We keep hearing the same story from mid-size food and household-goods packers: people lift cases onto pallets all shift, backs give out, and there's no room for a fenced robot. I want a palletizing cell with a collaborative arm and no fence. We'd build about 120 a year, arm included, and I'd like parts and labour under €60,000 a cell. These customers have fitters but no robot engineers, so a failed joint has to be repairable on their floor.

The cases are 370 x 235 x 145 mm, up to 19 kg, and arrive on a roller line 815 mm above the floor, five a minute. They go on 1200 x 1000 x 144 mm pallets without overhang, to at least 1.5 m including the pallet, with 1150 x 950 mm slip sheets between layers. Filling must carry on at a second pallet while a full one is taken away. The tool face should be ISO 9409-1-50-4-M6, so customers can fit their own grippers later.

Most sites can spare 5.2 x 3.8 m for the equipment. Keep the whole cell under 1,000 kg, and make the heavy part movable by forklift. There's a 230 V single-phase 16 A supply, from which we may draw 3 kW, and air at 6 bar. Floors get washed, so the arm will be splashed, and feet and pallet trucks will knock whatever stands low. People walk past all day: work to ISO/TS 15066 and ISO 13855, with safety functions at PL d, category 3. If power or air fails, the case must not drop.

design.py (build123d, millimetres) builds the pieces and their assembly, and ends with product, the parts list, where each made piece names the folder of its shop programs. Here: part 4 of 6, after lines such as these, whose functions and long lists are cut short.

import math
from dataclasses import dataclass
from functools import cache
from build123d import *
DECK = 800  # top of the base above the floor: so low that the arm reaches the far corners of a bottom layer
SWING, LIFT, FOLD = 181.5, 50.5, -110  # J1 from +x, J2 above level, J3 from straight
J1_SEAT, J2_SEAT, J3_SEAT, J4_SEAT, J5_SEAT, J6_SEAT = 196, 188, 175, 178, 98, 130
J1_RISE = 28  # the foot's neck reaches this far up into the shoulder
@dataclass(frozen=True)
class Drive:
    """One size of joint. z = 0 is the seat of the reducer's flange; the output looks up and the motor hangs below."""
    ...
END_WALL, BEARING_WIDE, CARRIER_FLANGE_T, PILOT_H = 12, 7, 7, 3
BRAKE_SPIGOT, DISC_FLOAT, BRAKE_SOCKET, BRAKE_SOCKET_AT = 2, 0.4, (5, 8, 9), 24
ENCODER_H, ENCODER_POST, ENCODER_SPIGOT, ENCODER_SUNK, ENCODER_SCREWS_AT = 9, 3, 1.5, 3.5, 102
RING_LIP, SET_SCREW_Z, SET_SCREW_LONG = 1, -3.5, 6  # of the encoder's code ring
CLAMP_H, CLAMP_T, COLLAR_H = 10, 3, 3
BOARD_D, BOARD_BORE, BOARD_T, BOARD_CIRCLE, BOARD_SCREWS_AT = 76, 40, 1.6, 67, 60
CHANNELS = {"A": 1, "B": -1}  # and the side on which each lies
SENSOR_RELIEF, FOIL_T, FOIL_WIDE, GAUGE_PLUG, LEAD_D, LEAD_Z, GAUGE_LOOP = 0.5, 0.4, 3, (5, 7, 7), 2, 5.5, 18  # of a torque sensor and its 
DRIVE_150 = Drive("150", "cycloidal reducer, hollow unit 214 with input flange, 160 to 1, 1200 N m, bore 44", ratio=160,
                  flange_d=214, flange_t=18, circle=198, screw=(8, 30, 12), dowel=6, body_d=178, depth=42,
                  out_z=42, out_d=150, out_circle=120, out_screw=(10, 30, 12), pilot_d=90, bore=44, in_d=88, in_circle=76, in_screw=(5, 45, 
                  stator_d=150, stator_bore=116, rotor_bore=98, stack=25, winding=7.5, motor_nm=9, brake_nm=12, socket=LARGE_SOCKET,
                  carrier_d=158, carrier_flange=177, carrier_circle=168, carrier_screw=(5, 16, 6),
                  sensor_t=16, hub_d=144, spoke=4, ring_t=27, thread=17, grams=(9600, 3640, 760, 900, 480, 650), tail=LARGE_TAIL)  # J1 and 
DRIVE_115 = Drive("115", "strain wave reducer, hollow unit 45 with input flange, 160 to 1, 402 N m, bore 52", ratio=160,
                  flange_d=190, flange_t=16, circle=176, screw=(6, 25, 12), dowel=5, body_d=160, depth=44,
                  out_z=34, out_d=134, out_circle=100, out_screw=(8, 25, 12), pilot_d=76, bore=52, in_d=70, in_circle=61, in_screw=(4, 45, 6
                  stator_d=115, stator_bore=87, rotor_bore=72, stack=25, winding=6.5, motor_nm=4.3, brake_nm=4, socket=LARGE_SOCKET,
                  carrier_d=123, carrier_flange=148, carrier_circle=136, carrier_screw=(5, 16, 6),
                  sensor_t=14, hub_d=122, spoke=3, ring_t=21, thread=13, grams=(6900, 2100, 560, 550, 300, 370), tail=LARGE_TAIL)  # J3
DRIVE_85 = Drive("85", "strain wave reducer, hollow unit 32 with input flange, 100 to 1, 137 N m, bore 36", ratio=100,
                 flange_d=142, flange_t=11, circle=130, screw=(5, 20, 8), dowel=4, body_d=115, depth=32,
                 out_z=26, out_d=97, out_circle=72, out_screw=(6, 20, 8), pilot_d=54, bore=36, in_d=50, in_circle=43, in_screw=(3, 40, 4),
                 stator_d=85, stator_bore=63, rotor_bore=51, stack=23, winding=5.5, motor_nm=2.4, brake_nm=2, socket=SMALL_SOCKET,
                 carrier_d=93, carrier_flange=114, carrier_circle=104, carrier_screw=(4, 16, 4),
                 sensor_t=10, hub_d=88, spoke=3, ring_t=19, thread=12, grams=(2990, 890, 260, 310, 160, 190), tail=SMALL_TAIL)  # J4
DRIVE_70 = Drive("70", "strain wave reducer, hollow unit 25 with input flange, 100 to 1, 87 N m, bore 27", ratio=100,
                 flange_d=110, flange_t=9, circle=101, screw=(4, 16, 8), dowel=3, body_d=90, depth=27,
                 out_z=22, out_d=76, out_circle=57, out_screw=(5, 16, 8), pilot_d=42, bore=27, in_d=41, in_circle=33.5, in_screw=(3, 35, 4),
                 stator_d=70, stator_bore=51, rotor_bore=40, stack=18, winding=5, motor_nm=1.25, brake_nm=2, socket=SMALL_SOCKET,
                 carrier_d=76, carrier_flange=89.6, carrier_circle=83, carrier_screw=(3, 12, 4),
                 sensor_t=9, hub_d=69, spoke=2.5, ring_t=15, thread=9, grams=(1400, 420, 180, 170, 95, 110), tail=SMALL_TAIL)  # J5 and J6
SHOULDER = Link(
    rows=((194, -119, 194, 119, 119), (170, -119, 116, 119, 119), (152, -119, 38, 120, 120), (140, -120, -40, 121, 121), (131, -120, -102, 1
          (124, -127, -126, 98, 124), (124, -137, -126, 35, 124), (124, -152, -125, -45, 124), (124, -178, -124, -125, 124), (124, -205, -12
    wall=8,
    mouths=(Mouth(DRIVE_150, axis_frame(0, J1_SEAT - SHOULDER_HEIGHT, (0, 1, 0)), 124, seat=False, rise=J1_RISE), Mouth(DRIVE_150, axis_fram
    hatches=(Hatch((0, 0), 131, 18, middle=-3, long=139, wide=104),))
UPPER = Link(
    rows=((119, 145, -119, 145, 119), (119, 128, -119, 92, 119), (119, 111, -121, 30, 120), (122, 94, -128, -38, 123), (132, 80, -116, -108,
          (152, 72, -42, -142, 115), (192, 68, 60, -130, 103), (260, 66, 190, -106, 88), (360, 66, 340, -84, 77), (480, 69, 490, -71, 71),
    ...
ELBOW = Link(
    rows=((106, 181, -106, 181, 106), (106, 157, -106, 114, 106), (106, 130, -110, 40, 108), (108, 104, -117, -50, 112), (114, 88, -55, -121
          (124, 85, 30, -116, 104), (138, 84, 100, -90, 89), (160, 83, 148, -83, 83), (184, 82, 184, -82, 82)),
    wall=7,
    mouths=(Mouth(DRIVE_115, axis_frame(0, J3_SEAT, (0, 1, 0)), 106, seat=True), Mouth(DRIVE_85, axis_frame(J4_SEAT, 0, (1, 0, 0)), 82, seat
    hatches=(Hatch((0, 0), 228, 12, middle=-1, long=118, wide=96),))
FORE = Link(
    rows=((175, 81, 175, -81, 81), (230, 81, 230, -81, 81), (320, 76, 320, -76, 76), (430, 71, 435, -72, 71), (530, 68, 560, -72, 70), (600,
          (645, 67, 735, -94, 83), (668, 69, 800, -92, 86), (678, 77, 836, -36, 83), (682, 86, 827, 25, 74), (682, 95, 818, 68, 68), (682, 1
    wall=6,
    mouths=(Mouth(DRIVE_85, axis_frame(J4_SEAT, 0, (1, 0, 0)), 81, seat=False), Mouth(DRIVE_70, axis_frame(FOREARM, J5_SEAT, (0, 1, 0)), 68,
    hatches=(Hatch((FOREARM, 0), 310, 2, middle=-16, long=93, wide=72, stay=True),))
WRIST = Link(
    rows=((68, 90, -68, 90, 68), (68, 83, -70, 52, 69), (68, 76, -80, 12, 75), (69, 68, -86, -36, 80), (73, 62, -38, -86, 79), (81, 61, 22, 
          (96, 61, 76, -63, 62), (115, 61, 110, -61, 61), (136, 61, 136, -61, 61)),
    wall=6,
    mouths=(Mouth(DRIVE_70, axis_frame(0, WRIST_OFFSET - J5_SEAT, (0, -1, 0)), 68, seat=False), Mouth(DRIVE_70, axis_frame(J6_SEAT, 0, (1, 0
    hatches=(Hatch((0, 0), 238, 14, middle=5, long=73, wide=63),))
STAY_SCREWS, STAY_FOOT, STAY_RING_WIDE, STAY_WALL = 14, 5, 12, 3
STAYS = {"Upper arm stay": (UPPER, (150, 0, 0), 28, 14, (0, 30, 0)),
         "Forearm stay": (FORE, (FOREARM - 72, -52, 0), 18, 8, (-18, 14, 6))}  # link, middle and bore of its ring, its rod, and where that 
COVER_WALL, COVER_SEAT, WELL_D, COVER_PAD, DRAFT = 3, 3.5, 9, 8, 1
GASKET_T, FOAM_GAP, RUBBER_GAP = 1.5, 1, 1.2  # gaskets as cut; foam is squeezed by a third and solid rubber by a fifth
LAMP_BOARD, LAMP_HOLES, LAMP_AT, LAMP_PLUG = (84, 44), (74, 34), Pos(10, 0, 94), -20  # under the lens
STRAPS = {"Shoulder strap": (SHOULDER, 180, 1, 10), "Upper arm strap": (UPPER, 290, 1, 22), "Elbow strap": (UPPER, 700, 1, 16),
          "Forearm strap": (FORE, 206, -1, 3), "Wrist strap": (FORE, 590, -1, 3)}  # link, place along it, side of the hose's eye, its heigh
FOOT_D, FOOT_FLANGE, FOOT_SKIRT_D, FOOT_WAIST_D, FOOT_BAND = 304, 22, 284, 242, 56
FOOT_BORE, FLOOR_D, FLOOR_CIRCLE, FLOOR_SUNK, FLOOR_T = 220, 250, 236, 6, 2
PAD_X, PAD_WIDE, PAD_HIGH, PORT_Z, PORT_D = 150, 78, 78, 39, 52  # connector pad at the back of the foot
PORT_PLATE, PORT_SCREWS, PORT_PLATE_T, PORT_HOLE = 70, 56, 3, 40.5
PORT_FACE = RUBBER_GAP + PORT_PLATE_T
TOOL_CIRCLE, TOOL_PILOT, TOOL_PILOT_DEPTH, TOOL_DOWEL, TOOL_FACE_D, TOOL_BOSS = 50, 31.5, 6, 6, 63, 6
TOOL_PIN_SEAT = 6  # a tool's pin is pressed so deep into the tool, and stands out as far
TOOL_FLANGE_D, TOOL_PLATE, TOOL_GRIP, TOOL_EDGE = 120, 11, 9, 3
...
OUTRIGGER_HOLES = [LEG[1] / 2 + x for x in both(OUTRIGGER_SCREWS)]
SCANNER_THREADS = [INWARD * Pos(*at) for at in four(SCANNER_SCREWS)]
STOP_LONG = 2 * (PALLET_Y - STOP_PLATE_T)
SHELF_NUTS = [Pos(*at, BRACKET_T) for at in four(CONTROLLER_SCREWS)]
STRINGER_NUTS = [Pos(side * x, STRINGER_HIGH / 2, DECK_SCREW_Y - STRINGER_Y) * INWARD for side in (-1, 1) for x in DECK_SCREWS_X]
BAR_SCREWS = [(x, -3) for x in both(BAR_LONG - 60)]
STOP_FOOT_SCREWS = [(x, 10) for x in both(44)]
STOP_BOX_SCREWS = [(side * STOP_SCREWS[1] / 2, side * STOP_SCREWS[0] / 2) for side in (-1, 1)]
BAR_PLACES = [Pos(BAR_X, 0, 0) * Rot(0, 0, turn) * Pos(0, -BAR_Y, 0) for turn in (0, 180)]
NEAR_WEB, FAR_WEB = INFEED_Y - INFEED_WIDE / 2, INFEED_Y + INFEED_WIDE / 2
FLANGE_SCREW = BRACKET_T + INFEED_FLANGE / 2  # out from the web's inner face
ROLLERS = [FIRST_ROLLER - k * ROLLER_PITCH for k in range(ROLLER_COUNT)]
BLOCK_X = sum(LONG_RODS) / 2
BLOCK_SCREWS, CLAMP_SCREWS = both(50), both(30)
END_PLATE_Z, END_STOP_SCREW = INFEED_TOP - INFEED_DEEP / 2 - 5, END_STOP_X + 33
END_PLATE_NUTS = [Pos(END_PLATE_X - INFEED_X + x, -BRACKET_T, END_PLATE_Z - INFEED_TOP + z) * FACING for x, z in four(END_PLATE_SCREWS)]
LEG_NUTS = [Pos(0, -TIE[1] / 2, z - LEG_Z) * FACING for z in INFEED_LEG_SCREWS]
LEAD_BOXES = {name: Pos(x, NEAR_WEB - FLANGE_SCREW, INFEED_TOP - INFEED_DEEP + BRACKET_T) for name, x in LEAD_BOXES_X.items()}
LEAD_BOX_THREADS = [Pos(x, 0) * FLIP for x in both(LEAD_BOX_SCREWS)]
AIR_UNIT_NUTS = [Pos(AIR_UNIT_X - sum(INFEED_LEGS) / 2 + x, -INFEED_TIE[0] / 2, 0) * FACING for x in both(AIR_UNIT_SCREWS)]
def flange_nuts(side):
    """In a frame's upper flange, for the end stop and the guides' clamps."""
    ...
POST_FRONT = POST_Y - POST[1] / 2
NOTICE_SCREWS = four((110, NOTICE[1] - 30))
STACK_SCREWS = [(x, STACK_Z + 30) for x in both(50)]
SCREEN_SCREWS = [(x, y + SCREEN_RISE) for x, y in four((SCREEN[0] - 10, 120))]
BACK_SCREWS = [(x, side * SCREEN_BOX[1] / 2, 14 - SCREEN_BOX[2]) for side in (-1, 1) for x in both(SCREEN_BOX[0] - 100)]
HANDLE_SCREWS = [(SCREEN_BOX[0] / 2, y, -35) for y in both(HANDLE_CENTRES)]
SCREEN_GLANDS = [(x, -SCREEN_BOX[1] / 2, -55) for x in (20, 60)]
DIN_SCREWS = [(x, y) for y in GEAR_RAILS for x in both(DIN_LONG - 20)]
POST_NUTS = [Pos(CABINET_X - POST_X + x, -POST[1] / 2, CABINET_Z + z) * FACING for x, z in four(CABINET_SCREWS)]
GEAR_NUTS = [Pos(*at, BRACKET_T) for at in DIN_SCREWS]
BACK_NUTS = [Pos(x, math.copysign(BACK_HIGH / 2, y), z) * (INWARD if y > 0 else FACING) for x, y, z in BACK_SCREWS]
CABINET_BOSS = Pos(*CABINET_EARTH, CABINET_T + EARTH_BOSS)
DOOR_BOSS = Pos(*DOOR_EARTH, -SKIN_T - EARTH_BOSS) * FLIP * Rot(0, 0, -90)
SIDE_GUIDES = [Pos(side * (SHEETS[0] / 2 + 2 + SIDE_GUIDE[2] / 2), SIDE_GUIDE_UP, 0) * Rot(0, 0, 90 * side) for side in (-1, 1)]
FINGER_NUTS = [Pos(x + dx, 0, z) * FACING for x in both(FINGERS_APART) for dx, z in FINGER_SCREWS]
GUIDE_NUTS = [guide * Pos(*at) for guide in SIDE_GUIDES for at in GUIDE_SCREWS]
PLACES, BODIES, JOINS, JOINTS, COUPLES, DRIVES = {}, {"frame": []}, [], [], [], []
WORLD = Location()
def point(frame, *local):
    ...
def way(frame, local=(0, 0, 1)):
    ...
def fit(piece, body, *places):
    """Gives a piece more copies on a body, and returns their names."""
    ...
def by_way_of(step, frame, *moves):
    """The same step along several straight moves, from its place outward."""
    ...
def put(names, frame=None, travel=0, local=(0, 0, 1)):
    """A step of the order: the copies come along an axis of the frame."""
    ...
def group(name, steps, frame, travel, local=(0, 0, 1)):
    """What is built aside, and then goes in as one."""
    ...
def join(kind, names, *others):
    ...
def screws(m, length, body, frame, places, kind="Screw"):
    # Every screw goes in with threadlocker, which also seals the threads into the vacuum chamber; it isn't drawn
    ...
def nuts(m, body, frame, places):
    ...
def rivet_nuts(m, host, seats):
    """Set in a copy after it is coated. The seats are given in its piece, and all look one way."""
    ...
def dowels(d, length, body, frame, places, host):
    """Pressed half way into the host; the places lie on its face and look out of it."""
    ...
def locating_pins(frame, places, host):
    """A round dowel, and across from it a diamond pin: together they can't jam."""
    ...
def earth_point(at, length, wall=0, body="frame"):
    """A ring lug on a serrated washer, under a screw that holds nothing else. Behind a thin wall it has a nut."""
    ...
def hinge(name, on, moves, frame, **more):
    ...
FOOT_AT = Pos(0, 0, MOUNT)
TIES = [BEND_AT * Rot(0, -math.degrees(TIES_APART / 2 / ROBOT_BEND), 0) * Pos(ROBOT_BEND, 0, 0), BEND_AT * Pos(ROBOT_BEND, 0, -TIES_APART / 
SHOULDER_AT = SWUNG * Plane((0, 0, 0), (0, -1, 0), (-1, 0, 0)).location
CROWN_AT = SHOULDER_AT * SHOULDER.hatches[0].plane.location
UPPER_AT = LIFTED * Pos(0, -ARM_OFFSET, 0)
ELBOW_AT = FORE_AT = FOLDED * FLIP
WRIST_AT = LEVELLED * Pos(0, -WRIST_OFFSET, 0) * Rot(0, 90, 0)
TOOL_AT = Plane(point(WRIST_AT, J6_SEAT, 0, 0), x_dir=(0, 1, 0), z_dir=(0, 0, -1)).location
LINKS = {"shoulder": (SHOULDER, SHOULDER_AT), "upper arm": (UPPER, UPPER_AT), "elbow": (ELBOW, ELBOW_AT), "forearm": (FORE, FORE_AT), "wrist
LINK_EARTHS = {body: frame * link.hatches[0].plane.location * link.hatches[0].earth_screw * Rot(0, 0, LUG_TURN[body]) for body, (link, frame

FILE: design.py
@dataclass(frozen=True)
class Joint:
    """A drive as it sits between the link that seats it and the link on its output."""

    name: str
    drive: Drive
    seat_body: str
    seat: Location
    out_body: str
    out: Location
    seal_radius: float
    total: int  # range
    drawn: float
    speed: int
    rated: int
    peak: int


J1 = Joint("J1", DRIVE_150, "frame", FOOT_AT * Pos(0, 0, J1_SEAT), "shoulder", SHOULDER_AT * SHOULDER.mouths[0].at, FOOT_WAIST_D / 2, 360, SWING - 180, 80, 1150, 2450)
J2 = Joint("J2", DRIVE_150, "shoulder", SHOULDER_AT * SHOULDER.mouths[1].at, "upper arm", UPPER_AT * UPPER.mouths[0].at, UPPER.mouths[0].radius, 360, 90 - LIFT, 80, 1150, 2450)
J3 = Joint("J3", DRIVE_115, "elbow", ELBOW_AT * ELBOW.mouths[0].at, "upper arm", UPPER_AT * UPPER.mouths[1].at, UPPER.mouths[1].radius, 540, -FOLD - 90, 120, 400, 880)
J4 = Joint("J4", DRIVE_85, "elbow", ELBOW_AT * ELBOW.mouths[1].at, "forearm", FORE_AT * FORE.mouths[0].at, FORE.mouths[0].radius, 380, 0, 180, 137, 333)
J5 = Joint("J5", DRIVE_70, "forearm", FORE_AT * FORE.mouths[1].at, "wrist", WRIST_AT * WRIST.mouths[0].at, WRIST.mouths[0].radius, 360, 90 + LIFT + FOLD, 180, 80, 200)
J6 = Joint("J6", DRIVE_70, "wrist", WRIST_AT * WRIST.mouths[1].at, "flange", TOOL_AT, TOOL_FLANGE_D / 2, 450, 0, 180, 80, 200)
DRIVE_SIZES = (DRIVE_150, DRIVE_115, DRIVE_85, DRIVE_70)
BACK = (0, 0, -1)


def cartridge(j, host):
    """Builds a joint's drive on the bench, screws it into its link and seals it."""
    d, t, at, body, spun = j.drive, j.drive.tail, j.seat, j.seat_body, f"{j.name} rotor"
    housing = fit(f"Reducer housing {d.name}", body, at)
    output = fit(f"Reducer output {d.name}", j.out_body, j.out)
    wave = fit(f"Reducer input {d.name}", spun, at)
    shaft = fit(f"Rotor shaft {d.name}", spun, at)
    rotor = join("glue", fit(f"Rotor {d.name}", spun, at), *shaft)
    carrier = fit(f"Motor carrier {d.name}", body, at)
    stator = join("glue", fit(f"Stator {d.name}", body, at), *carrier)
    socket = join("glue", fit(f"Motor socket {d.name}", body, at), *carrier) + fit(f"Motor plug {d.name}", body, at)
    bearing, brake, encoder = at * Pos(0, 0, d.bearing_z), at * Pos(0, 0, d.wall_out), at * Pos(0, 0, d.brake_back)
    steps = [
        put(housing + output + wave),
        dowels(d.dowel, 2 * dowel_grip(d), body, at, [p * FLIP for p in around(d.circle, 1, dowel_angle(d.screw[2]))], housing),
        *group(spun, [put(shaft), put(rotor, at, d.stack + 10, BACK)], at, 30, BACK),
        screws(*d.in_screw[:2], spun, at, [p * FLIP for p in around(d.in_circle, d.in_screw[2], z=d.stack_rear - 2)]),
        *group(f"{j.name} stator", [put(carrier), put(stator + fit(f"Windings {d.name}", body, at), at, 60), put(socket, at, 12, (1, 0, 0))], at, 120, BACK),
        screws(*d.carrier_screw[:2], body, at, [p * FLIP for p in carrier_screws(d, -d.depth - CARRIER_FLANGE_T)]),
        put(fit(f"Bearing outer ring {t.name}", body, bearing) + join("press", fit(f"Bearing inner ring {t.name}", spun, bearing), *shaft), at, 50, BACK),
        put(fit(f"Wave spring {t.name}", body, brake * Pos(0, 0, BRAKE_SPIGOT)), at, 45, BACK),
        put(fit(f"Brake {d.brake}", body, brake) + fit(f"Brake disc {d.brake}", spun, brake), at, 45, BACK),
        screws(*t.brake_screw, body, encoder, [p * FLIP for p in around(t.brake_circle, 3, z=brake_sunk(t))]),
        put(fit(f"Encoder {t.name}", body, encoder) + fit(f"Encoder ring {t.name}", spun, encoder), at, 15, BACK),
        screws(3, 12, body, encoder, encoder_screws(ENCODER_SUNK - ENCODER_H)),
        *[put(fit(f"Set screw M3x{SET_SCREW_LONG}", spun, encoder * p), encoder * p, BOARD_D / 2) for p in set_screws(t)],
        put(fit("Joint board", body, at * Pos(0, 0, d.board_z) * FLIP), at, 10, BACK),
        put(fit(f"Harness clamp {t.name}", body, at * Pos(0, 0, d.board_z - BOARD_T) * FLIP), at, 10, BACK),
        screws(3, 20, body, at, [p * FLIP for p in around(BOARD_CIRCLE, 3, BOARD_SCREWS_AT, d.clamp_z)]),
        dowels(d.dowel, 2 * dowel_grip(d), j.out_body, j.out, around(d.out_circle, 1, dowel_angle(d.out_screw[2]), d.out_z), output)]

    inverted = j is J3  # here the housing swings and the output stands
    axis = at * FLIP if j in (J2, J3, J5) else at
    on, moves = (j.out_body, body) if inverted else (body, j.out_body)
    hinge(j.name, on, moves, axis, range=[end - j.drawn for end in both(j.total)])
    hinge(spun, body, spun, axis)
    COUPLES.append({"follows": spun, "drive": j.name, "ratio": d.ratio if inverted else -d.ratio, "between": wave + output, "unit": True})
    DRIVES.append({"joint": j.name, "by": stator + rotor, "rated": j.rated, "peak": j.peak, "speed": j.speed, "brake": True})

    seal = fit(f"Lip seal {j.name}", body, at * Pos(0, 0, -J1_RISE if j is J1 else 0))
    return [*group(f"{j.name} drive", steps, at, 10 - d.clamp_z),
            screws(*d.screw[:2], body, at, around(d.circle, d.screw[2], z=d.flange_t)),
            put(join("press", seal, *(host if j is J1 else housing)), at, 80)]


def gauge_name(d, channel):
    return f"Gauge bridge {d.name}" + " B" * (channel == "B")


def sensor_steps(j, name):
    d, top = j.drive, j.out * Pos(0, 0, j.drive.sensor_top)
    sensor = fit(name, j.out_body, j.out * Pos(0, 0, d.out_z))
    return sensor, [put(sensor),
                    *[put(join("glue", fit(gauge_name(d, channel), j.out_body, top), *sensor), top, 10) for channel in CHANNELS],
                    put(fit(f"Cable sleeve {d.name}", j.out_body, top), top, d.sensor_top - d.clamp_z),
                    screws(3, 8, j.out_body, top, collar_screws(d, COLLAR_H))]


def sensor_into(j, host):
    """The torque sensor goes into the link's skirt before the link goes on the joint."""
    d = j.drive
    _, steps = sensor_steps(j, f"Torque sensor {d.name}")
    return [dowels(d.dowel, 2 * dowel_grip(d), j.out_body, j.out, [p * FLIP for p in around(d.circle, 1, dowel_angle(d.screw[2]), d.sensor_top)], host),
            *group(f"{j.name} sensor", steps, j.out, 110, BACK),
            screws(*d.screw[:2], j.out_body, j.out, [p * FLIP for p in around(d.circle, d.screw[2], z=d.out_z + SENSOR_RELIEF)])]


def hub_screws(j):
    d = j.drive
    return screws(*d.out_screw[:2], j.out_body, j.out, around(d.out_circle, d.out_screw[2], z=d.sensor_top))


def onto(j, name, steps, local=(0, 0, 1)):
    """A link slides on along its joint's axis, sleeve first, and is screwed from inside."""
    return [*group(name, steps, j.out, j.drive.sensor_top - j.drive.clamp_z + J1_RISE + 10, local), hub_screws(j)]


def close(name, body, frame, hatch, steps=None):
    plane = frame * hatch.plane.location
    lid = group(name, steps, plane, 40) if steps else [put(fit(f"{name} cover", body, plane), plane, 60)]
    return [put(fit(f"{name} gasket", body, plane), plane, 60), *lid,
            screws(4, 12, body, plane, [Pos(*ear, FOAM_GAP + COVER_SEAT) for ear in hatch.ears])]


def seal_ring(name, body, frame, host, j):
    return put(join("glue", fit(name, body, frame), *host), j.seat, 100)


def lay_arm():
    port = FOOT_AT * PORT
    foot = fit("Foot", "frame", FOOT_AT)
    steps = [put(foot), seal_ring("Foot ring", "frame", FOOT_AT * Pos(0, 0, FOOT_NECK - FOOT_BAND), foot, J1), *cartridge(J1, foot)]
    shoulder = fit("Shoulder", "shoulder", SHOULDER_AT)
    steps += [*onto(J1, "shoulder", [put(shoulder), *sensor_into(J1, shoulder)]), *cartridge(J2, shoulder)]
    upper = fit("Upper arm", "upper arm", UPPER_AT)
    steps += onto(J2, "upper arm", [put(upper), *sensor_into(J2, upper), *sensor_into(J3, upper)])
    elbow = fit("Elbow", "elbow", ELBOW_AT)
    steps += onto(J3, "elbow", [put(elbow), seal_ring("Elbow ring", "elbow", ELBOW_AT, elbow, J4), *cartridge(J3, elbow), *cartridge(J4, elbow)], BACK)
    forearm = fit("Forearm", "forearm", FORE_AT)
    steps += [*onto(J4, "forearm", [put(forearm), *sensor_into(J4, forearm)]), *cartridge(J5, forearm)]
    wrist = fit("Wrist", "wrist", WRIST_AT)
    steps += [*onto(J5, "wrist", [put(wrist), seal_ring("Wrist ring", "wrist", WRIST_AT, wrist, J6), *sensor_into(J5, wrist)]), *cartridge(J6, wrist)]

    d, side = J6.drive, TOOL_AT * TOOL_SOCKET_IN
    _, sensor = sensor_steps(J6, "Flange torque sensor")
    flange = fit("Tool flange", "flange", TOOL_AT)
    flange_steps = [put(flange), put(fit("Tool socket", "flange", side), side, 15),
                    dowels(d.dowel, 2 * dowel_grip(d), "flange", TOOL_AT, [p * FLIP for p in around(d.circle, 1, dowel_angle(d.screw[2]), d.sensor_top)], flange)]
    steps += [*onto(J6, "J6 sensor", sensor), *group("tool flange", flange_steps, TOOL_AT, 50),
              screws(4, 16, "flange", TOOL_AT, around(d.circle, d.screw[2], z=d.sensor_top + TOOL_GRIP))]

    # The harness is drawn in from the foot while the arm lies on the bench with its floor and covers off, and is then tied, plugged and earthed
    for name, body in zip(STAYS, ("upper arm", "forearm")):
        link, frame = LINKS[body]
        plane = frame * link.hatches[0].plane.location
        steps += [put(fit(name, body, plane), plane, 140), screws(4, 12, body, plane * Pos(0, 0, STAY_FOOT), link.hatches[0].stay_screws)]
    for body, at in LINK_EARTHS.items():
        steps += earth_point(at, 8, body=body)
    socket = fit("Robot socket", "frame", port * Pos(0, 0, PORT_FACE))
    on_gasket, sole = port * Pos(0, 0, RUBBER_GAP), FOOT_AT * Pos(0, 0, FLOOR_SUNK - RUBBER_GAP - FLOOR_T)
    steps += [put(fit("Connector gasket", "frame", port), port, 10),
              *group("connector", [put(fit("Connector plate", "frame", on_gasket)), put(socket, port, 30),
                                   put(fit("Robot socket nut", "frame", on_gasket * FLIP), port, 25, BACK)], port, 30),
              screws(4, 10, "frame", port, grid(both(PORT_SCREWS), both(PORT_SCREWS), PORT_FACE)),
              put(fit("Floor gasket", "frame", FOOT_AT * Pos(0, 0, FLOOR_SUNK - GASKET_T)), FOOT_AT, 10, BACK), put(fit("Foot floor", "frame", sole), FOOT_AT, 10, BACK),
              screws(4, 10, "frame", sole, [at * FLIP for at in FLOOR_SCREWS], "Button screw")]

    lid, lamps = fit("Shoulder cover", "shoulder", CROWN_AT), CROWN_AT * LAMP_AT
    lid_steps = [put(lid), put(join("glue", fit("Status lens", "shoulder", CROWN_AT), *lid), lamps, 60), put(fit("Lamp board", "shoulder", lamps), lamps, 110, BACK),
                 put(fit("Tapping screw", "shoulder", *[lamps * at * FLIP for at in grid(*map(both, LAMP_HOLES))]), lamps, 110, BACK)]
    steps += [*close("Shoulder", "shoulder", SHOULDER_AT, SHOULDER.hatches[0], lid_steps),
              *close("Lower arm", "upper arm", UPPER_AT, UPPER.hatches[0]), *close("Upper arm", "upper arm", UPPER_AT, UPPER.hatches[1]),
              *close("Elbow", "elbow", ELBOW_AT, ELBOW.hatches[0]), *close("Forearm", "forearm", FORE_AT, FORE.hatches[0]), *close("Wrist", "wrist", WRIST_AT, WRIST.hatches[0])]
    wearers = {SHOULDER: ("shoulder", SHOULDER_AT, shoulder), UPPER: ("upper arm", UPPER_AT, upper), FORE: ("forearm", FORE_AT, forearm)}
    for name, (link, *_) in STRAPS.items():
        body, frame, host = wearers[link]
        steps.append({"put": join("tie", fit(name, body, frame), *host), "in_place": "wound"})
    bolts = [by_way_of(screws(16, 40, "frame", FOOT_AT, [at * Pos(0, 0, FOOT_FLANGE - 2)]), FOOT_AT * at, (0, 0, 55), (200, 0, 0)) for at in FOOT_BOLTS]
    return [*group("arm", steps, FOOT_AT, 40), *bolts, *earth_point(FOOT_AT * FOOT_EARTH_AT, 8), put(fit("Robot plug", "frame", port * Pos(0, 0, PORT_FACE)), port, 25),
            *[{"put": [tie], "in_place": "tied"} for tie in fit("Cable tie", "frame", *TIES)]]


# ======================================================================== layout: the head
FLANGE_AT = TOOL_AT * Pos(0, 0, TOOL_FACE)
HEAD_AT = Pos(FLANGE_AT.position - Vector(HEAD_SHIFT, 0, HEAD_HIGH))
CHAMBER_AT = HEAD_AT * Pos(0, 0, CHAMBER_Z)
ELBOW_FITTING_AT = HEAD_AT * Pos(*AIR_PORT, CHAMBER_TOP) * Rot(0, 0, 180)
EAST, WEST, NORTH, SOUTH = (1, 0, 0), (-1, 0, 0), (0, 1, 0), (0, -1, 0)


def lay_head():
    body, across, top = "flange", Plane.YZ.location, HEAD_AT * Pos(HEAD_SHIFT, 0, CHAMBER_TOP)
    chamber = fit("Vacuum chamber", body, CHAMBER_AT)
    steps = [put(chamber)]
    for side in (-1, 1):
        end, out = side * CHAMBER_LONG / 2, (side, 0, 0)
        bore = CHAMBER_AT * chamber_end(side, EJECTOR_Y, EJECTOR_Z)
        steps += [put([fit(name, body, bore * Pos(0, 0, -EJECTOR_LONG))[0] for name in ("Ejector", "Ejector flap")], WORLD, EJECTOR_LONG + 5, out),
                  put(fit("Cap gasket", body, CHAMBER_AT * Pos(min(end, end + side * GASKET_T), 0, 0) * across), WORLD, 10, out),
                  put(fit("End cap", body, CHAMBER_AT * Pos(end + side * RUBBER_GAP + min(0, side * CAP_T), 0, 0) * across), WORLD, 10, out),
                  screws(4, 16, body, CHAMBER_AT, [chamber_end(side, *at) * Pos(0, 0, RUBBER_GAP + CAP_T) for at in CAP_SCREWS]),
                  put(fit("Silencer", body, bore * Pos(0, 0, RUBBER_GAP + CAP_T)), WORLD, 10, out)]
    steps += [put(fit("Valve block", body, CHAMBER_AT * chamber_side(0, 0)), WORLD, 10, SOUTH),
              screws(4, 16, body, CHAMBER_AT, [chamber_side(*at) * Pos(0, 0, VALVES[2] - VALVES_SUNK) for at in VALVE_SCREWS]),
              put(fit("Lead clip", body, CHAMBER_AT * CLIP_AT), WORLD, 10), screws(4, 6, body, CHAMBER_AT * CLIP_AT, [Pos(CLIP_SCREW, 0, 2 * CLIP_T)])]
    under = HEAD_AT * Pos(0, 0, PAD_T)
    suction, shell = fit("Suction plate", body, under), fit("Head shell", body, CHAMBER_AT)
    padded = [put(suction), put(join("glue", fit("Foam pad", body, HEAD_AT), *suction), WORLD, 10, BACK)]
    steps += [put(join("glue", fit("Suction gasket", body, *[CHAMBER_AT * Pos(0, 0, -GASKET_T) * half for half in HALVES]), *chamber), WORLD, 10, BACK),
              put(fit("Valve ball", body, *[under * Pos(*at, SUCTION_T + BALL_ON_SLOT) for at in CELLS]), WORLD, 12, BACK), *group("suction plate", padded, WORLD, 10, BACK),
              screws(4, 12, body, under, [Pos(0, 0, 0.1) * Pos(*at) * FLIP for at in SUCTION_SCREWS], "Sunk screw") | {"travel": PAD_T + 14},
              put(fit("Head socket", body, top * Rot(0, 0, 90)), WORLD, 10),
              screws(6, 35, body, top, [Pos(0, 0, HEAD_HIGH - STUB_FLANGE - CHAMBER_TOP - SOCKET_SUNK) * at for at in SOCKET_SCREWS]),
              put(fit("Vacuum switch", body, HEAD_AT * Pos(*SWITCH_PORT, CHAMBER_TOP)), WORLD, 12),
              put(shell, WORLD, 90), screws(4, 10, body, HEAD_AT, [Pos(*at, CHAMBER_TOP + SHELL_WALL) for at in SHELL_SCREWS]),
              put(fit("Air elbow", body, ELBOW_FITTING_AT), WORLD, 35)]
    stub = fit("Tool stub", body, FLANGE_AT)
    pin = join("press", fit("Tool pin", body, FLANGE_AT * Pos(TOOL_CIRCLE / 2, 0, TOOL_PIN_SEAT) * FLIP), *stub)
    return [*group("tool stub", [put(stub), put(pin, FLANGE_AT, 12, BACK)], FLANGE_AT, 40), screws(6, 16, body, FLANGE_AT, around(TOOL_CIRCLE, 4, 45, STUB_FLANGE - STUB_SUNK)),
            *group("head", steps, FLANGE_AT, STUB_LONG + 5),
            *[screws(6, 16, body, top * Rot(0, 0, 90), [at]) for at in radial(TOOL_FACE_D / 2 - SIDE_SUNK, SOCKET_SCREW_Z - CHAMBER_TOP)],
            put(fit("Tool plug", body, TOOL_AT * TOOL_SOCKET_IN), TOOL_AT * TOOL_SOCKET_IN, 12)]


# ======================================================================== layout: the base
HALVES = (WORLD, Rot(0, 0, 180))
DECK_AT, FRAME_AT = Pos(0, 0, DECK), Pos(BASE_X, 0, 0)
BASE_EARTHS = [FRAME_AT * half * Pos(0, -LEGS_APART[1] / 2, RAIL_TOP - RAIL[1] / 2) * EARTH_SCREWS[1] * Rot(0, 0, 180) for half in HALVES]
STOP_AT = Pos(STOP_X, 0, DECK + STOP_HIGH)
ENTRY_PANEL_AT = FRAME_AT * Rot(0, 0, -90) * Pos(0, -BASE_LONG / 2 - SKIN_T, PANEL_Z) * INWARD
PALLET_SENSORS = [FRAME_AT * half * Pos(0, -LEGS_APART[1] / 2 + TIE[0] / 2, PALLET_SENSOR_Z) * INWARD for half in HALVES]
OUTRIGGERS = [FRAME_AT * half * Pos(-(BASE_LONG + TIE[0]) / 2, LEG[1] - BASE_WIDE / 2, LEG_Z + TIE[1] / 2) * Rot(0, 0, -90) for half in HALVES]
SCANNER_AT = Pos(SCANNER_OUT, 0, (TIE[1] + SCANNER_PLATE[1]) / 2) * Rot(0, 0, 45)  # on an outrigger, with its back to the pallet's corner


def stand_on_feet(soles):
    """Screws a levelling foot with its lock nut into each sole plate. A sole is its place and the way of the foot's anchor lugs."""
    steps = []
    for sole, turn in soles:
        at = Pos(sole.position.X, sole.position.Y, 0) * Rot(0, 0, turn)
        foot = fit("Levelling foot", "frame", at)
        steps += group(f"foot {len(PLACES['Levelling foot'])}", [put(foot), put(fit("Nut M20", "frame", at * Pos(0, 0, SOLE_Z - NUT[20][1])), WORLD, 75)], WORLD, 55, BACK)
    return steps


def glands(m, frame, places, t):
    """Through a wall that lies under z = 0."""
    return [put(fit(f"Gland M{m}", "frame", *[frame * at for at in places]), frame * places[0], 15),
            put(fit(f"Gland nut M{m}", "frame", *[frame * at * Pos(0, 0, -t) * FLIP for at in places]), frame * places[0], 15, BACK)]


def button_nuts(frame, places, t, travel=55):
    return put(fit("Button nut", "frame", *[frame * at * Pos(0, 0, -t) * FLIP for at in places]), frame * places[0], travel, BACK)


def tower(name, at, tiers, parts, t):
    """A signal tower goes in whole, and its nut from below."""
    names = [fit(f"{name} {part}", "frame", at * Pos(0, 0, sum(tiers[:k])))[0] for k, part in enumerate(parts)]
    return [put(names, at, 20), button_nuts(at, [WORLD], t, 20)]


def pushes(name, piece, at):
    """The moving part of a button."""
    JOINTS.append({"name": name, "type": "slide", "on": "frame", "moves": name, "at": at.position, "axis": way(at, BACK), "range": [0, 5]})
    return fit(piece, name, at)


def lay_outrigger(at, leg):
    """It is screwed on at the site, and stands on a foot of its own."""
    tube, scanner, sole = fit("Outrigger", "frame", at), at * SCANNER_AT, at * Pos(OUTRIGGER_FOOT, 0, -TIE[1] / 2 - SOLE_T)
    window = scanner * Pos(0, -SCANNER[0] / 2, SCANNER[1] / 2)
    steps = [put(tube), put(join("weld", fit("Sole plate", "frame", sole), *tube), at, 10, BACK), put(join("weld", fit("Scanner plate", "frame", scanner * INWARD), *tube), at, 10),
             *stand_on_feet([(sole, 90)]), put(join("press", fit("Outrigger plug", "frame", at * Pos(OUTRIGGER_LONG, 0) * Rot(0, 90, 0)), *tube), at, 25, EAST),
             put(join("snap", fit("Grommet", "frame", at * Pos(GROMMET_OUT, 0, TIE[1] / 2)), *tube), at, 10),
             put(fit("Scanner", "frame", scanner) + fit("Scanner window", "frame", window), scanner, SCANNER_PLUG[1] + 5, SOUTH),
             screws(5, 12, "frame", scanner, [hole * Pos(0, 0, SCANNER_PLATE[2]) for hole in SCANNER_THREADS])]
    bolts = screws(8, 20, "frame", at, [Pos(x, TIE[0] / 2 - TIE[2]) * FACING for x in OUTRIGGER_HOLES]) | {"travel": TIE[0] + 20}
    return [rivet_nuts(8, leg, OUTRIGGER_NUTS), *group(tube[0].lower(), steps, at, 20, SOUTH), bolts]

def lay_base():
    corners = [FRAME_AT * Pos(x * LEGS_APART[0] / 2, y * LEGS_APART[1] / 2, LEG_Z) * Rot(0, 0, 90 * k) for k, (x, y) in enumerate(((1, 1), (-1, 1), (-1, -1), (1, -1)))]
    beside = lambda z: [FRAME_AT * half * Pos(0, -LEGS_APART[1] / 2, z) for half in HALVES]
    across = lambda z, apart=LEGS_APART[0]: [FRAME_AT * half * Rot(0, 0, 90) * Pos(0, -apart / 2, z) for half in HALVES]
    rails, ends = fit("Long rail", "frame", *beside(RAIL_TOP - RAIL[1] / 2)), fit("End rail", "frame", *across(RAIL_TOP - RAIL[1] / 2))
    legs, soles = fit("Base leg", "frame", *corners), fit("Sole plate", "frame", *[at * Pos(0, 0, -SOLE_T) for at in corners])
    sills, ties = fit("Sill", "frame", *beside(SILL_Z)), fit("Base tie", "frame", *across(SILL_Z))
    forks = join("weld", fit("Fork tube", "frame", *[Pos(-BASE_X, 0) * at for at in across(SILL_Z - TIE[1] / 2 - FORK[1] / 2, FORKS_APART)]), *sills)
    tabs = fit("Sensor tab", "frame", *[at * Pos(0, 25, 0) for at in PALLET_SENSORS])
    shelf = join("weld", fit("Shelf", "frame", Pos(CONTROLLER_X, 0, SHELF_Z)), *sills)
    bridge = join("weld", fit("Bridge plate", "frame", Pos(0, 0, RAIL_TOP)), *rails)
    column = join("weld", fit("Column", "frame", Pos(0, 0, COLUMN_Z)), *bridge)
    gussets = join("weld", fit("Gusset", "frame", *[at * Pos(0, GUSSET_T / 2, 0) * FACING for at in around(COLUMN[0], 4, z=COLUMN_Z)]), *bridge, *column)
    cap = join("weld", fit("Column cap", "frame", Pos(0, 0, COLUMN_TOP)), *column)
    stringers = fit("Stringer", "frame", *[half * Pos(0, -STRINGER_Y, RAIL_TOP + STRINGER_HIGH / 2) * FACING for half in HALVES])
    join("weld", rails, *ends)
    for leg, sole, side, end in zip(legs, soles, (1, 1, 0, 0), (0, 1, 1, 0)):
        join("weld", [rails[side], ends[end], sills[side], ties[end], sole], leg)
    for side in (0, 1):
        join("weld", [stringers[side]], rails[side])
        join("weld", [tabs[side]], sills[side])
    edge = -PALLET[0] / 2
    crossings = grid((edge + PALLET_STOP[0] / 2, FAR_STOP_X), [0], SILL_Z - (TIE[1] + PALLET_STOP[1]) / 2)
    stops = join("weld", fit("Pallet stop", "frame", *[at * Rot(0, 0, 90) for at in crossings]), *sills)
    stations = [put(stops, WORLD, 70, BACK)]
    for side, out in ((-1, FACING), (1, INWARD)):
        caps = [join("weld", fit("Stop plate", "frame", at * Pos(0, side * STOP_LONG / 2) * out), stop)[0] for at, stop in zip(crossings, stops)]
        guide = fit("Pallet guide", "frame", Pos(edge, side * (PALLET_Y - GUIDE_LAP), PALLET_GUIDE_Z) * (WORLD if side < 0 else Pos(0, 0, PALLET_GUIDE[2]) * FLIP))
        stations += [put(caps, WORLD, 10, (0, side, 0)), put(join("weld", guide, stops[0]), WORLD, 10, WEST)]
    feet = stand_on_feet([(at, 45 + 90 * k) for k, at in enumerate(corners)])
    steps = [put(rails), put(ends[:1], WORLD, 110, EAST), put(ends[1:], WORLD, 110, WEST), put(legs, WORLD, 10, BACK), put(sills + ties, WORLD, 200, BACK),
             put(soles + forks + tabs, WORLD, 70, BACK), put(shelf, WORLD, 520, SOUTH), put(bridge + stringers, WORLD, 10), put(column, WORLD, 10), put(gussets + cap, WORLD, 10),
             *stations, *feet, rivet_nuts(6, shelf[0], SHELF_NUTS), rivet_nuts(6, sills[1], RECEIVER_NUTS), *[rivet_nuts(5, stringer, STRINGER_NUTS) for stringer in stringers]]
    for at, rail, lug in zip(PALLET_SENSORS, beside(RAIL_TOP - RAIL[1] / 2), BASE_EARTHS):
        steps += [put(fit("Photo sensor", "frame", at * Pos(0, 0, BRACKET_T)), at, 15), put(fit("Sensor nut", "frame", at * FLIP), at, 15, BACK),
                  screws(5, 8, "frame", rail, EARTH_SCREWS[:1], "Button screw"),
                  *[by_way_of(step, rail, (0, 30, 0), (0, 0, -RAIL[1]), (0, -400, 0)) for step in earth_point(lug, 8)]]

    steps += [step for at, leg in zip(OUTRIGGERS, (legs[2], legs[0])) for step in lay_outrigger(at, leg)]
    on_shelf = Pos(CONTROLLER_X, 0, SHELF_Z + BRACKET_T)
    steps += [put(fit("Controller", "frame", on_shelf), WORLD, 450, SOUTH), screws(6, 16, "frame", on_shelf, [Pos(*at, 3) for at in four(CONTROLLER_SCREWS)])]
    on_sill = Pos(RECEIVER_AT[0], LEGS_APART[1] / 2, SHELF_Z)
    steps += [put(fit("Air receiver", "frame", on_sill), WORLD, 250, NORTH), screws(6, 16, "frame", on_sill, grid(both(RECEIVER_SCREWS), [0], BRACKET_T))]
    panels = [("Side panel", FRAME_AT * half * Pos(0, -BASE_WIDE / 2 - SKIN_T, PANEL_Z) * INWARD, LEGS_APART[0]) for half in HALVES]
    panels += [("End panel", FRAME_AT * Rot(0, 0, 90) * Pos(0, -BASE_LONG / 2 - SKIN_T, PANEL_Z) * INWARD, LEGS_APART[1]), ("Entry panel", ENTRY_PANEL_AT, LEGS_APART[1])]
    for name, at, apart in panels:
        panel = fit(name, "frame", at)
        if at is ENTRY_PANEL_AT:
            steps += group(name, [put(panel), *glands(20, at, [Pos(x, PANEL_GLAND_Z - PANEL_Z) * FLIP for x in PANEL_GLANDS.values()], SKIN_T)], at, 30, BACK)
        else:
            steps.append(put(panel, at, 30, BACK))
        steps.append(screws(5, 10, "frame", at, [Pos(*p) * FLIP for p in four((apart, PANEL_SCREWS))], "Button screw"))

    middle = (DECK_SCREWS_X[1] + DECK_SCREWS_X[2]) / 2
    for half in HALVES:
        front = half * Pos(0, -HOOD_WIDE / 2, DECK - (HOOD_HIGH + SKIN_T) / 2) * INWARD
        steps.append(put(fit("Long fascia", "frame", *[front * Pos(x, 0, 0) for x in (-middle, middle)]) + fit("Short fascia", "frame", front), front, 40, BACK))
    bolts = [bar * Pos(*at) for bar in BAR_PLACES for at in BAR_SCREWS]
    left = [put(fit("Left deck", "frame", DECK_AT)), put(fit("Deck bar", "frame", *[DECK_AT * bar for bar in BAR_PLACES]), WORLD, 10),
            screws(5, 10, "frame", DECK_AT * Pos(0, 0, SKIN_T), bolts, "Button screw"), nuts(5, "frame", DECK_AT * Pos(0, 0, -SKIN_T), [at * FLIP for at in bolts])]
    lid = STOP_AT * Pos(0, 0, STOP_BASE + STOP_LID)
    right = [put(fit("Right deck", "frame", DECK_AT)), put(fit("Stop bracket", "frame", Pos(STOP_X, 0, DECK)), WORLD, 10),
             screws(5, 10, "frame", Pos(STOP_X, 0, DECK - SKIN_T), [Pos(*at) * FLIP for at in STOP_FOOT_SCREWS], "Button screw"),
             nuts(5, "frame", Pos(STOP_X, 0, DECK + BRACKET_T), [Pos(*at) for at in STOP_FOOT_SCREWS]),
             put(fit("Stop box", "frame", STOP_AT), WORLD, 10), screws(4, 10, "frame", STOP_AT, [Pos(*at, STOP_WALL) for at in STOP_BOX_SCREWS]),
             nuts(4, "frame", STOP_AT, [Pos(*at, -BRACKET_T) * FLIP for at in STOP_BOX_SCREWS]),
             put(fit("Stop lid", "frame", lid) + pushes("deck stop", "Deck stop head", lid), WORLD, 20)]
    for y in both(2 * LAMP_Y):
        right += tower("Pallet lamp", Pos(LAMP_X, y, DECK), LAMP_TIERS, ("base", "green", "amber", "cap"), SKIN_T)
    for size in GLAND:
        right += glands(size, DECK_AT, [Pos(x, y) for x, y, m in DECK_GLANDS.values() if m == size], SKIN_T)
    steps += [*group("left deck", left, WORLD, 400), *group("right deck", right, WORLD, 400),
              screws(5, 16, "frame", DECK_AT, grid([side * x for side in (-1, 1) for x in DECK_SCREWS_X], both(2 * DECK_SCREW_Y)), "Button screw")]
    for half in HALVES:
        at = half * Rot(0, 0, 90) * Pos(0, -COLUMN[0] / 2 - SKIN_T, SLEEVE_Z + SLEEVE_HIGH / 2) * INWARD
        steps += [put(fit("Column cover", "frame", at), at, 110, BACK), screws(5, 10, "frame", at, [Pos(0, z - SLEEVE_HIGH / 2) * FLIP for z in SLEEVE_SCREWS], "Button screw")]
    adapter = fit("Adapter plate", "frame", FOOT_AT)
    return steps + [*locating_pins(FOOT_AT, CAP_DOWELS, cap), put(adapter, WORLD, 20), screws(12, 35, "frame", FOOT_AT, [Pos(*at, -ADAPTER_SUNK) for at in ADAPTER_HOLES]),
                    *locating_pins(FOOT_AT, FOOT_DOWELS, adapter)]


# ======================================================================== layout: the infeed
AIR_UNIT_AT = Pos(AIR_UNIT_X, NEAR_WEB + (TIE[1] - INFEED_TIE[0]) / 2, INFEED_TIE_Z) * FACING
EYES = [Pos(BLOCK_X, LANE_Y - LANE_WIDE / 2 - GUIDE[0], GUIDE_Z) * FACING] + [Pos(x, LANE_Y + LANE_WIDE / 2 + GUIDE[0], GUIDE_Z) * INWARD for x in ZONE_SENSORS]
ROLLER_PLACES = [Pos(x, NEAR_WEB, ROLLER_Z) * INWARD for x in ROLLERS]
EARTH_AT = Pos(INFEED_EARTH[0], NEAR_WEB - BRACKET_T, INFEED_EARTH[1]) * FACING


def lay_rollers():
    """In each zone the belts lead from the motor roller both ways. Returns the steps for the rollers, and the belts."""
    steps, belts = [], []
    for motor, zone in ZONES.items():
        tubes = {}
        for k in sorted(zone, key=lambda k: abs(k - motor)):
            at, name, driver = ROLLER_PLACES[k], f"roller {k + 1}", k + (1 if k < motor else -1)
            tubes[k] = fit("Motor roller" if k == motor else "Roller", name, at)
            axle = fit("Motor axle" if k == motor else "Roller axle", "frame", at)
            steps.append(put(tubes[k] + axle, WORLD, 20, SOUTH))
            hinge(name, "frame", name, at)
            if k == motor:
                steps.append(put(fit("Axle nut", "frame", at * Pos(0, 0, INFEED_WIDE + BRACKET_T)), at, 20))
                DRIVES.append({"joint": name, "by": axle + tubes[k], "rated": 0.6, "peak": 1.5, "speed": 1200, "brake": False})
            else:
                first = min(k, driver)
                belts += fit("Roller belt", "frame", ROLLER_PLACES[first] * Pos(0, 0, GROOVES[first % 2]))
                COUPLES.append({"follows": name, "drive": f"roller {driver + 1}", "between": tubes[k] + tubes[driver], "belt": belts[-1]})
    return steps, belts


def lay_infeed():
    sides = {-1: NEAR_WEB + TIE[1] / 2, 1: FAR_WEB - TIE[1] / 2}
    stands = [Pos(x, y, LEG_Z) * Rot(0, 0, 90 + 90 * side) for side, y in sides.items() for x in INFEED_LEGS]
    legs, soles = fit("Infeed leg", "frame", *stands), fit("Sole plate", "frame", *[at * Pos(0, 0, -SOLE_T) for at in stands])
    longs = fit("Long tie", "frame", *[Pos(sum(INFEED_LEGS) / 2, y, INFEED_TIE_Z) * Rot(0, 0, 90 + 90 * side) for side, y in sides.items()])
    crosses = fit("Cross tie", "frame", *[Pos(x, INFEED_Y, INFEED_TIE_Z) * Rot(0, 0, 90) for x in INFEED_LEGS])
    for k, leg in enumerate(legs):
        join("weld", [soles[k], longs[k // 2], crosses[k % 2]], leg)
    feet = stand_on_feet([(at, math.copysign(90, at.position.Y - INFEED_Y)) for at in stands])
    steps = [put(legs, WORLD, 10), put(longs + crosses, WORLD, 400), put(soles, WORLD, 10, BACK), *feet,
             *[rivet_nuts(8, leg, LEG_NUTS) for leg in legs], rivet_nuts(5, longs[0], AIR_UNIT_NUTS),
             put(fit("Air unit", "frame", AIR_UNIT_AT), AIR_UNIT_AT, 20), screws(5, 16, "frame", AIR_UNIT_AT, grid(both(AIR_UNIT_SCREWS), [0], 3), "Button screw")]

    def leg_screws(y, turn):
        return screws(8, 20, "frame", WORLD, [Pos(x, y, z) * turn for x in INFEED_LEGS for z in INFEED_LEG_SCREWS])

    far, near = fit("Far frame", "frame", Pos(INFEED_X, FAR_WEB, INFEED_TOP)), fit("Near frame", "frame", Pos(INFEED_X, NEAR_WEB, INFEED_TOP))
    rollers, belts = lay_rollers()
    steps += [put(far, WORLD, 20, NORTH), leg_screws(FAR_WEB + BRACKET_T, INWARD), *rollers, put(near, WORLD, 20, SOUTH), leg_screws(NEAR_WEB - BRACKET_T, FACING),
              *[{"put": [belt], "in_place": "wound"} for belt in belts],  # each is looped over a roller's end before its sprung axle snaps in
              rivet_nuts(6, far[0], flange_nuts(1)), rivet_nuts(6, near[0], flange_nuts(-1)), rivet_nuts(6, near[0], END_PLATE_NUTS),
              *earth_point(EARTH_AT, 10, BRACKET_T), put(fit("Lead box", "frame", *LEAD_BOXES.values()), WORLD, 50, SOUTH),
              screws(4, 10, "frame", Pos(0, 0, -BRACKET_T), [box * at for box in LEAD_BOXES.values() for at in LEAD_BOX_THREADS], "Button screw")]

    end_plate, spots = Pos(END_PLATE_X, NEAR_WEB - BRACKET_T - INFEED_FLANGE, END_PLATE_Z) * FACING, [Pos(*at) for at in four(END_PLATE_SCREWS)]
    on_spacers = [put(fit("End plate", "frame", end_plate)), screws(6, 55, "frame", end_plate * Pos(0, 0, BRACKET_T), spots),
                  put(fit("Spacer", "frame", *[end_plate * at * Pos(0, 0, -INFEED_FLANGE) for at in spots]), end_plate, 60, BACK)]
    steps += [*group("end plate", on_spacers, end_plate, 60), put(fit("End stop", "frame", Pos(END_STOP_X, INFEED_Y, INFEED_TOP)), WORLD, 10),
              screws(6, 16, "frame", Pos(END_STOP_SCREW, INFEED_Y, INFEED_TOP + BRACKET_T), grid([0], both(INFEED_WIDE + 2 * FLANGE_SCREW)), "Button screw")]

    for side, name, short in ((-1, "Near guide", [NEAR_ROD]), (1, "Far guide", FAR_RODS)):
        line = Pos(0, INFEED_Y + side * (INFEED_WIDE / 2 + FLANGE_SCREW), INFEED_TOP)
        long = LONG_RODS if side < 0 else ()
        blocks = fit("Rod clamp", "frame", *[line * Pos(x, 0) for x in short]) + (fit("Guide block", "frame", line * Pos(BLOCK_X, 0)) if long else [])
        bolts = [x + dx for x in short for dx in CLAMP_SCREWS] + [BLOCK_X + dx for dx in BLOCK_SCREWS if long]
        face = Pos(0, LANE_Y + side * LANE_WIDE / 2, GUIDE_Z) * Rot(side * 90, 0, 0)
        rods = fit("Short rod", "frame", *[face * Pos(x, 0, -GUIDE[0]) for x in short]) + (fit("Long rod", "frame", *[face * Pos(x, 0, -GUIDE[0]) for x in long]) if long else [])
        steps += [put(blocks, WORLD, 10), screws(6, 65, "frame", line, grid(bolts, [0], CLAMP_HIGH)), put(rods, face, LONG_ROD + 150, BACK),
                  screws(6, 16, "frame", line, grid([*short, *long], [0], GUIDE_Z - INFEED_TOP + ROD_D / 2 + 16)),
                  put(fit(name, "frame", face * Pos(GUIDE_X, 0)), WORLD, 60), screws(6, 20, "frame", face, grid([*short, *long], [0], -0.1), "Sunk screw")]
    return steps + [put(fit("Photo sensor", "frame", at), at, 15) for at in EYES]


# ======================================================================== layout: the operator station
CABINET_AT = Pos(CABINET_X, POST_FRONT, CABINET_Z) * FACING
GEAR_AT, DOOR_AT = CABINET_AT * Pos(0, 0, GEAR_STANDOFF + BRACKET_T), CABINET_AT * Pos(0, 0, CABINET[2])
CABINET_EARTHS = {"plate": GEAR_AT * Pos(*PLATE_EARTH) * Rot(0, 0, 90), "case": CABINET_AT * CABINET_BOSS, "door": DOOR_AT * DOOR_BOSS}
SCREEN_AT = Pos(SCREEN_X, STATION_FRONT, SCREEN_Z) * FACING
STACK_AT = Pos(POST_X, POST_FRONT - STACK_OUT, STACK_Z)
TO_RIGHT, TO_LEFT = Rot(0, 90, 0), Rot(0, -90, 0)
CABINET_PLUGS = {name: CABINET_AT * Pos(CABINET[0] / 2, y, PLUGS_Z) * TO_RIGHT for name, y in PLUGS_Y.items()}
SWITCH_AT = CABINET_AT * Pos(-CABINET[0] / 2, *MAIN_SWITCH) * TO_LEFT
BLOCK_AT = SWITCH_AT * Pos(0, 0, -CABINET_T) * FLIP


def lay_station():
    foot, front, entry = Pos(POST_X, POST_Y, 0), Pos(POST_X, POST_FRONT, 0) * FACING, CABINET_AT * Pos(0, -CABINET[1] / 2, ENTRY_Z) * FACING
    floor = fit("Post plate", "frame", foot)
    post = join("weld", fit("Post", "frame", foot), *floor)
    arm = join("weld", fit("Screen arm", "frame", Pos(POST_X, (POST_FRONT + STATION_FRONT + SCREEN_BOX[2]) / 2, SCREEN_Z) * Rot(0, 0, 90)), *post)
    back = join("weld", fit("Screen back", "frame", SCREEN_AT), *arm)
    steps = [put(floor, WORLD, 10), put(post, WORLD, 10), put(join("weld", fit("Post cap", "frame", foot * Pos(0, 0, POST_TOP - BRACKET_T)), *post), WORLD, 10),
             put(arm, WORLD, 10, SOUTH), put(back, WORLD, 10, SOUTH), rivet_nuts(8, post[0], POST_NUTS), rivet_nuts(4, back[0], BACK_NUTS[:2]), rivet_nuts(4, back[0], BACK_NUTS[2:]),
             put(fit("Notice plate", "frame", front * Pos(0, NOTICE_Z)), front, 10), screws(5, 10, "frame", front, [Pos(x, NOTICE_Z + z, SKIN_T) for x, z in NOTICE_SCREWS], "Button screw"),
             put(fit("Stack bracket", "frame", STACK_AT), front, 10), screws(5, 10, "frame", front, [Pos(*at, BRACKET_T) for at in STACK_SCREWS], "Button screw"),
             *tower("Stack light", STACK_AT, STACK_TIERS, ("base", "green", "blue", "amber", "red"), BRACKET_T),
             put(fit("Cabinet", "frame", CABINET_AT), front, 10), screws(8, 16, "frame", CABINET_AT, [Pos(*at, CABINET_T) for at in four(CABINET_SCREWS)]),
             *earth_point(CABINET_EARTHS["case"], 8),
             put(fit("Entry frame", "frame", entry), entry, 10), screws(5, 10, "frame", entry, [Pos(*at, -CABINET_T) * FLIP for at in four(ENTRY_SCREWS)], "Button screw"),
             *[put(fit(f"{name} socket", "frame", at) + fit(f"{name} plug", "frame", at), WORLD, 15, EAST) for name, at in CABINET_PLUGS.items()],
             screws(4, 10, "frame", WORLD, [plug * Pos(*at, PLUG_FLANGE[2]) for plug in CABINET_PLUGS.values() for at in four(PLUG_SCREWS)]),
             by_way_of(nuts(4, "frame", WORLD, [plug * Pos(*at, -CABINET_T) * FLIP for plug in CABINET_PLUGS.values() for at in four(PLUG_SCREWS)]), CABINET_AT, (-50, 0, 0), (0, 0, CABINET[2]))]
    sheet = fit("Gear plate", "frame", GEAR_AT * Pos(0, 0, -BRACKET_T))
    rails = fit("Mounting rail", "frame", *[GEAR_AT * Pos(0, y) for y in GEAR_RAILS])
    gear = [put(sheet), rivet_nuts(5, sheet[0], GEAR_NUTS), put(rails, front, 10), screws(5, 12, "frame", GEAR_AT, [Pos(*at, 1) for at in DIN_SCREWS], "Button screw")]
    gear += earth_point(CABINET_EARTHS["plate"], 10, BRACKET_T)
    gear += [put(join("snap", fit(name, "frame", GEAR_AT * Pos(x, GEAR_RAILS[rail])), rails[rail]), front, 10) for name, (rail, x, *_) in GEAR.items()]
    spots = {name: Pos(*at) for name, at in DOOR_BUTTONS.items()}
    door = [put(fit("Cabinet door", "frame", DOOR_AT)), put(fit("Door lock", "frame", DOOR_AT * Pos(*DOOR_LOCK)), front, 30),
            put(fit("Stop button", "frame", DOOR_AT * spots["stop"]) + pushes("door stop", "Door stop head", DOOR_AT * spots["stop"]), front, 55),
            *[put(fit(f"{name.title()} button", "frame", DOOR_AT * spots[name]) + pushes(name, f"{name.title()} cap", DOOR_AT * spots[name]), front, 55) for name in ("start", "reset")],
            button_nuts(DOOR_AT, [*spots.values(), Pos(*DOOR_LOCK)], SKIN_T), *earth_point(CABINET_EARTHS["door"], 8)]
    steps += [*group("gear", gear, front, CABINET[2]), screws(6, 10, "frame", GEAR_AT, [Pos(*at) for at in four(GEAR_SCREWS)], "Button screw"),
              put(fit("Main switch", "frame", SWITCH_AT), SWITCH_AT, 20), put(fit("Switch block", "frame", BLOCK_AT), BLOCK_AT, 20), *group("door", door, front, 60)]

    panel = SCREEN_AT * Pos(0, SCREEN_RISE)
    bezel = fit("Touch panel", "frame", panel)
    housing = [put(fit("Screen housing", "frame", SCREEN_AT)),
               put(fit("Handle", "frame", SCREEN_AT * Pos(HANDLE_SCREWS[0][0], 0, HANDLE_SCREWS[0][2]) * TO_RIGHT), WORLD, 10, EAST),
               screws(8, 12, "frame", SCREEN_AT, [Pos(x - SKIN_T, y, z) * TO_LEFT for x, y, z in HANDLE_SCREWS]),
               put(bezel + join("glue", fit("Display", "frame", panel * Pos(0, 0, 6)), *bezel), front, 50),
               screws(4, 6, "frame", SCREEN_AT, [Pos(*at, -SKIN_T) * FLIP for at in SCREEN_SCREWS]),
               put(fit("Key switch", "frame", SCREEN_AT * Pos(*KEY_AT)), front, 55), button_nuts(SCREEN_AT, [Pos(*KEY_AT)], SKIN_T),
               *glands(20, SCREEN_AT, [Pos(*at) * FACING for at in SCREEN_GLANDS], SKIN_T)]
    return steps + [*group("screen", housing, front, 40),
                    *[screws(4, 12, "frame", SCREEN_AT, [Pos(*at) * Rot(-90 * side, 0, 0) for at in BACK_SCREWS if at[1] * side > 0], "Button screw") for side in (-1, 1)]]


# ======================================================================== layout: the magazine and the work
TRAY_AT = Pos(*TRAY_EDGE) * Rot(TRAY_TILT, 0, 0)


def lay_magazine():
    middle, top = TRAY_EDGE[0], LEG_Z + LEG[1]
    beams = fit("Stand beam", "frame", *[Pos(middle, y, top - LEG[1] / 2) for y in STAND_Y])
    ties = join("weld", fit("Stand tie", "frame", *[Pos(middle + x, sum(STAND_Y) / 2, top - LEG[1] / 2) * Rot(0, 0, 90) for x in both(STAND_POSTS)]), *beams)
    ribs = fit("Tray rib", "frame", *[TRAY_AT * Pos(x, TRAY[1] / 2, -BRACKET_T - RIB[1] / 2) * Rot(0, 0, 90) for x in both(STAND_POSTS)])
    posts, soles, stands = [], [], []
    for name, y, beam in zip(("Front post", "Rear post"), STAND_Y, beams):
        for x, rib in zip(both(STAND_POSTS), ribs):
            posts += join("weld", fit(name, "frame", Pos(middle + x, y, top)), beam, rib)
        stands += [(Pos(middle + x, y, SOLE_Z), math.copysign(90, y - sum(STAND_Y) / 2)) for x in both(STAND_FEET)]
        soles += join("weld", fit("Sole plate", "frame", *[at for at, _ in stands[-2:]]), beam)
    feet = stand_on_feet(stands)
    edge, tray = TRAY_AT * FACING, join("weld", fit("Tray", "frame", TRAY_AT), *ribs)
    steps = [put(beams, WORLD, 10), put(ties + posts, WORLD, 110), put(soles, WORLD, 10, BACK), put(ribs, WORLD, 10), put(tray, TRAY_AT, 60),
             *feet, rivet_nuts(6, tray[0], FINGER_NUTS), rivet_nuts(6, tray[0], GUIDE_NUTS),
             put(fit("Finger", "frame", *[edge * Pos(x, FINGER[1] / 2 - TRAY_RIM) for x in both(FINGERS_APART)]), edge, 10),
             screws(6, 20, "frame", TRAY_AT, [at * Pos(0, 0, FINGER[2]) for at in FINGER_NUTS], "Button screw"),
             put(fit("Side guide", "frame", *[TRAY_AT * guide for guide in SIDE_GUIDES]), TRAY_AT, 10),
             put(fit("Guide knob", "frame", *[TRAY_AT * at * Pos(0, 0, BRACKET_T) for at in GUIDE_NUTS]), TRAY_AT, KNOB_STUD + 2)]
    for side, turn in ((-1, TO_LEFT), (1, TO_RIGHT)):
        plugs = [join("press", fit("Tube plug", "frame", Pos(middle + side * STAND_LONG / 2, y, top - LEG[1] / 2) * turn), beam)[0] for y, beam in zip(STAND_Y, beams)]
        steps.append(put(plugs, WORLD, 25, (side, 0, 0)))
    return steps


def layer_pattern():
    """Thirteen cases in the order of laying: a row of three lengthwise on the outside, then two rows of five crosswise."""
    long, wide = CASE[0] + CASE_GAP, CASE[1] + CASE_GAP
    outer = [Pos(k * (5 * wide - long) / 2, -long) for k in (1, 0, -1)]
    return outer + [Pos(k * wide, wide / 2 + y) * Rot(0, 0, 90) for y in both(long) for k in (2, 1, 0, -1, -2)]


PATTERN = layer_pattern()
LAYERS = [Pos(*PALLET_AT, PALLET[2] + k * CASE[2]) for k in range(FULL_LAYERS + 1)]
QUEUE = [Pos(END_STOP_X - CASE[0] / 2 - k * (CASE[0] + CASE_GAP), LANE_Y, ROLLER_Z + ROLLER_D / 2) for k in range(WAITING + 1)]
CARRIED = Pos(QUEUE[0].position.X, LANE_Y, HEAD_AT.position.Z - CASE[2])


def lay_work():
    pallet = fit("Pallet", "frame", Pos(*PALLET_AT))
    steps, below = [put(fit("Sheet stack", "frame", TRAY_AT * Pos(0, SHEETS[1] / 2)), TRAY_AT, 160), put(pallet, WORLD, 10)], pallet * len(PATTERN)
    for layer in LAYERS:
        cases = fit("Case", "frame", *[layer * at for at in (PATTERN[:-FREE_PLACES] if layer is LAYERS[-1] else PATTERN)])
        JOINS.extend([case, under, "rests"] for case, under in zip(cases, below))
        steps.append(put(cases, WORLD, CASE[2] + 10))
        below = cases
    for k, at in enumerate(QUEUE[1:], 1):  # the cases that wait only lie on the rollers
        JOINTS.append({"name": f"case {k}", "type": "slide", "on": "frame", "moves": f"case {k}", "at": at.position, "axis": (0, 0, 1), "range": [0, 50], "loose": True})
        steps.append(put(fit("Case", f"case {k}", at), WORLD, 80))
    return steps + [put(fit("Case", "flange", CARRIED), WORLD, 20, BACK)]

# ======================================================================== cables and hoses
def cable(d, finish, *corners, radius=None):
    """Runs straight from corner to corner, and round each in an arc. A corner is a body and a point."""
    points = [at for _, at in corners]
    runs = [b - a for a, b in zip(points, points[1:])]
    turns = [0, *(math.radians(a.get_angle(b)) for a, b in zip(runs, runs[1:])), 0]
    wanted = [(radius or 5 * d) * math.tan(turn / 2) for turn in turns]
    room = [min(1, run.length / max(a + b, 1e-6)) for run, a, b in zip(runs, wanted, wanted[1:])]
    through = [[corners[0][0], points[0], runs[0].normalized()]]
    for k in range(1, len(runs)):
        come, go, reach = runs[k - 1].normalized(), runs[k].normalized(), wanted[k] * min(room[k - 1 : k + 1])
        crown = [(points[k] + (go - come).normalized() * reach * math.tan(turns[k] / 4), (come + go).normalized())] if turns[k] > 0.7 else []
        for at, heading in [(points[k] - come * reach, come), *crown, (points[k] + go * reach, go)]:
            if (at - through[-1][1]).length > 0.5 and (at - points[-1]).length > 0.5:
                through.append([corners[k][0], at, heading])
    return {"d": d, "finish": finish, "through": [*through, [corners[-1][0], points[-1], runs[-1].normalized()]]}


def on(body, frame, *points):
    return [(body, point(frame, *at)) for at in points]


def fixed(*points):
    return on("frame", WORLD, *points)


SOCKET_BACK = PAD_X + PORT_FACE - 22
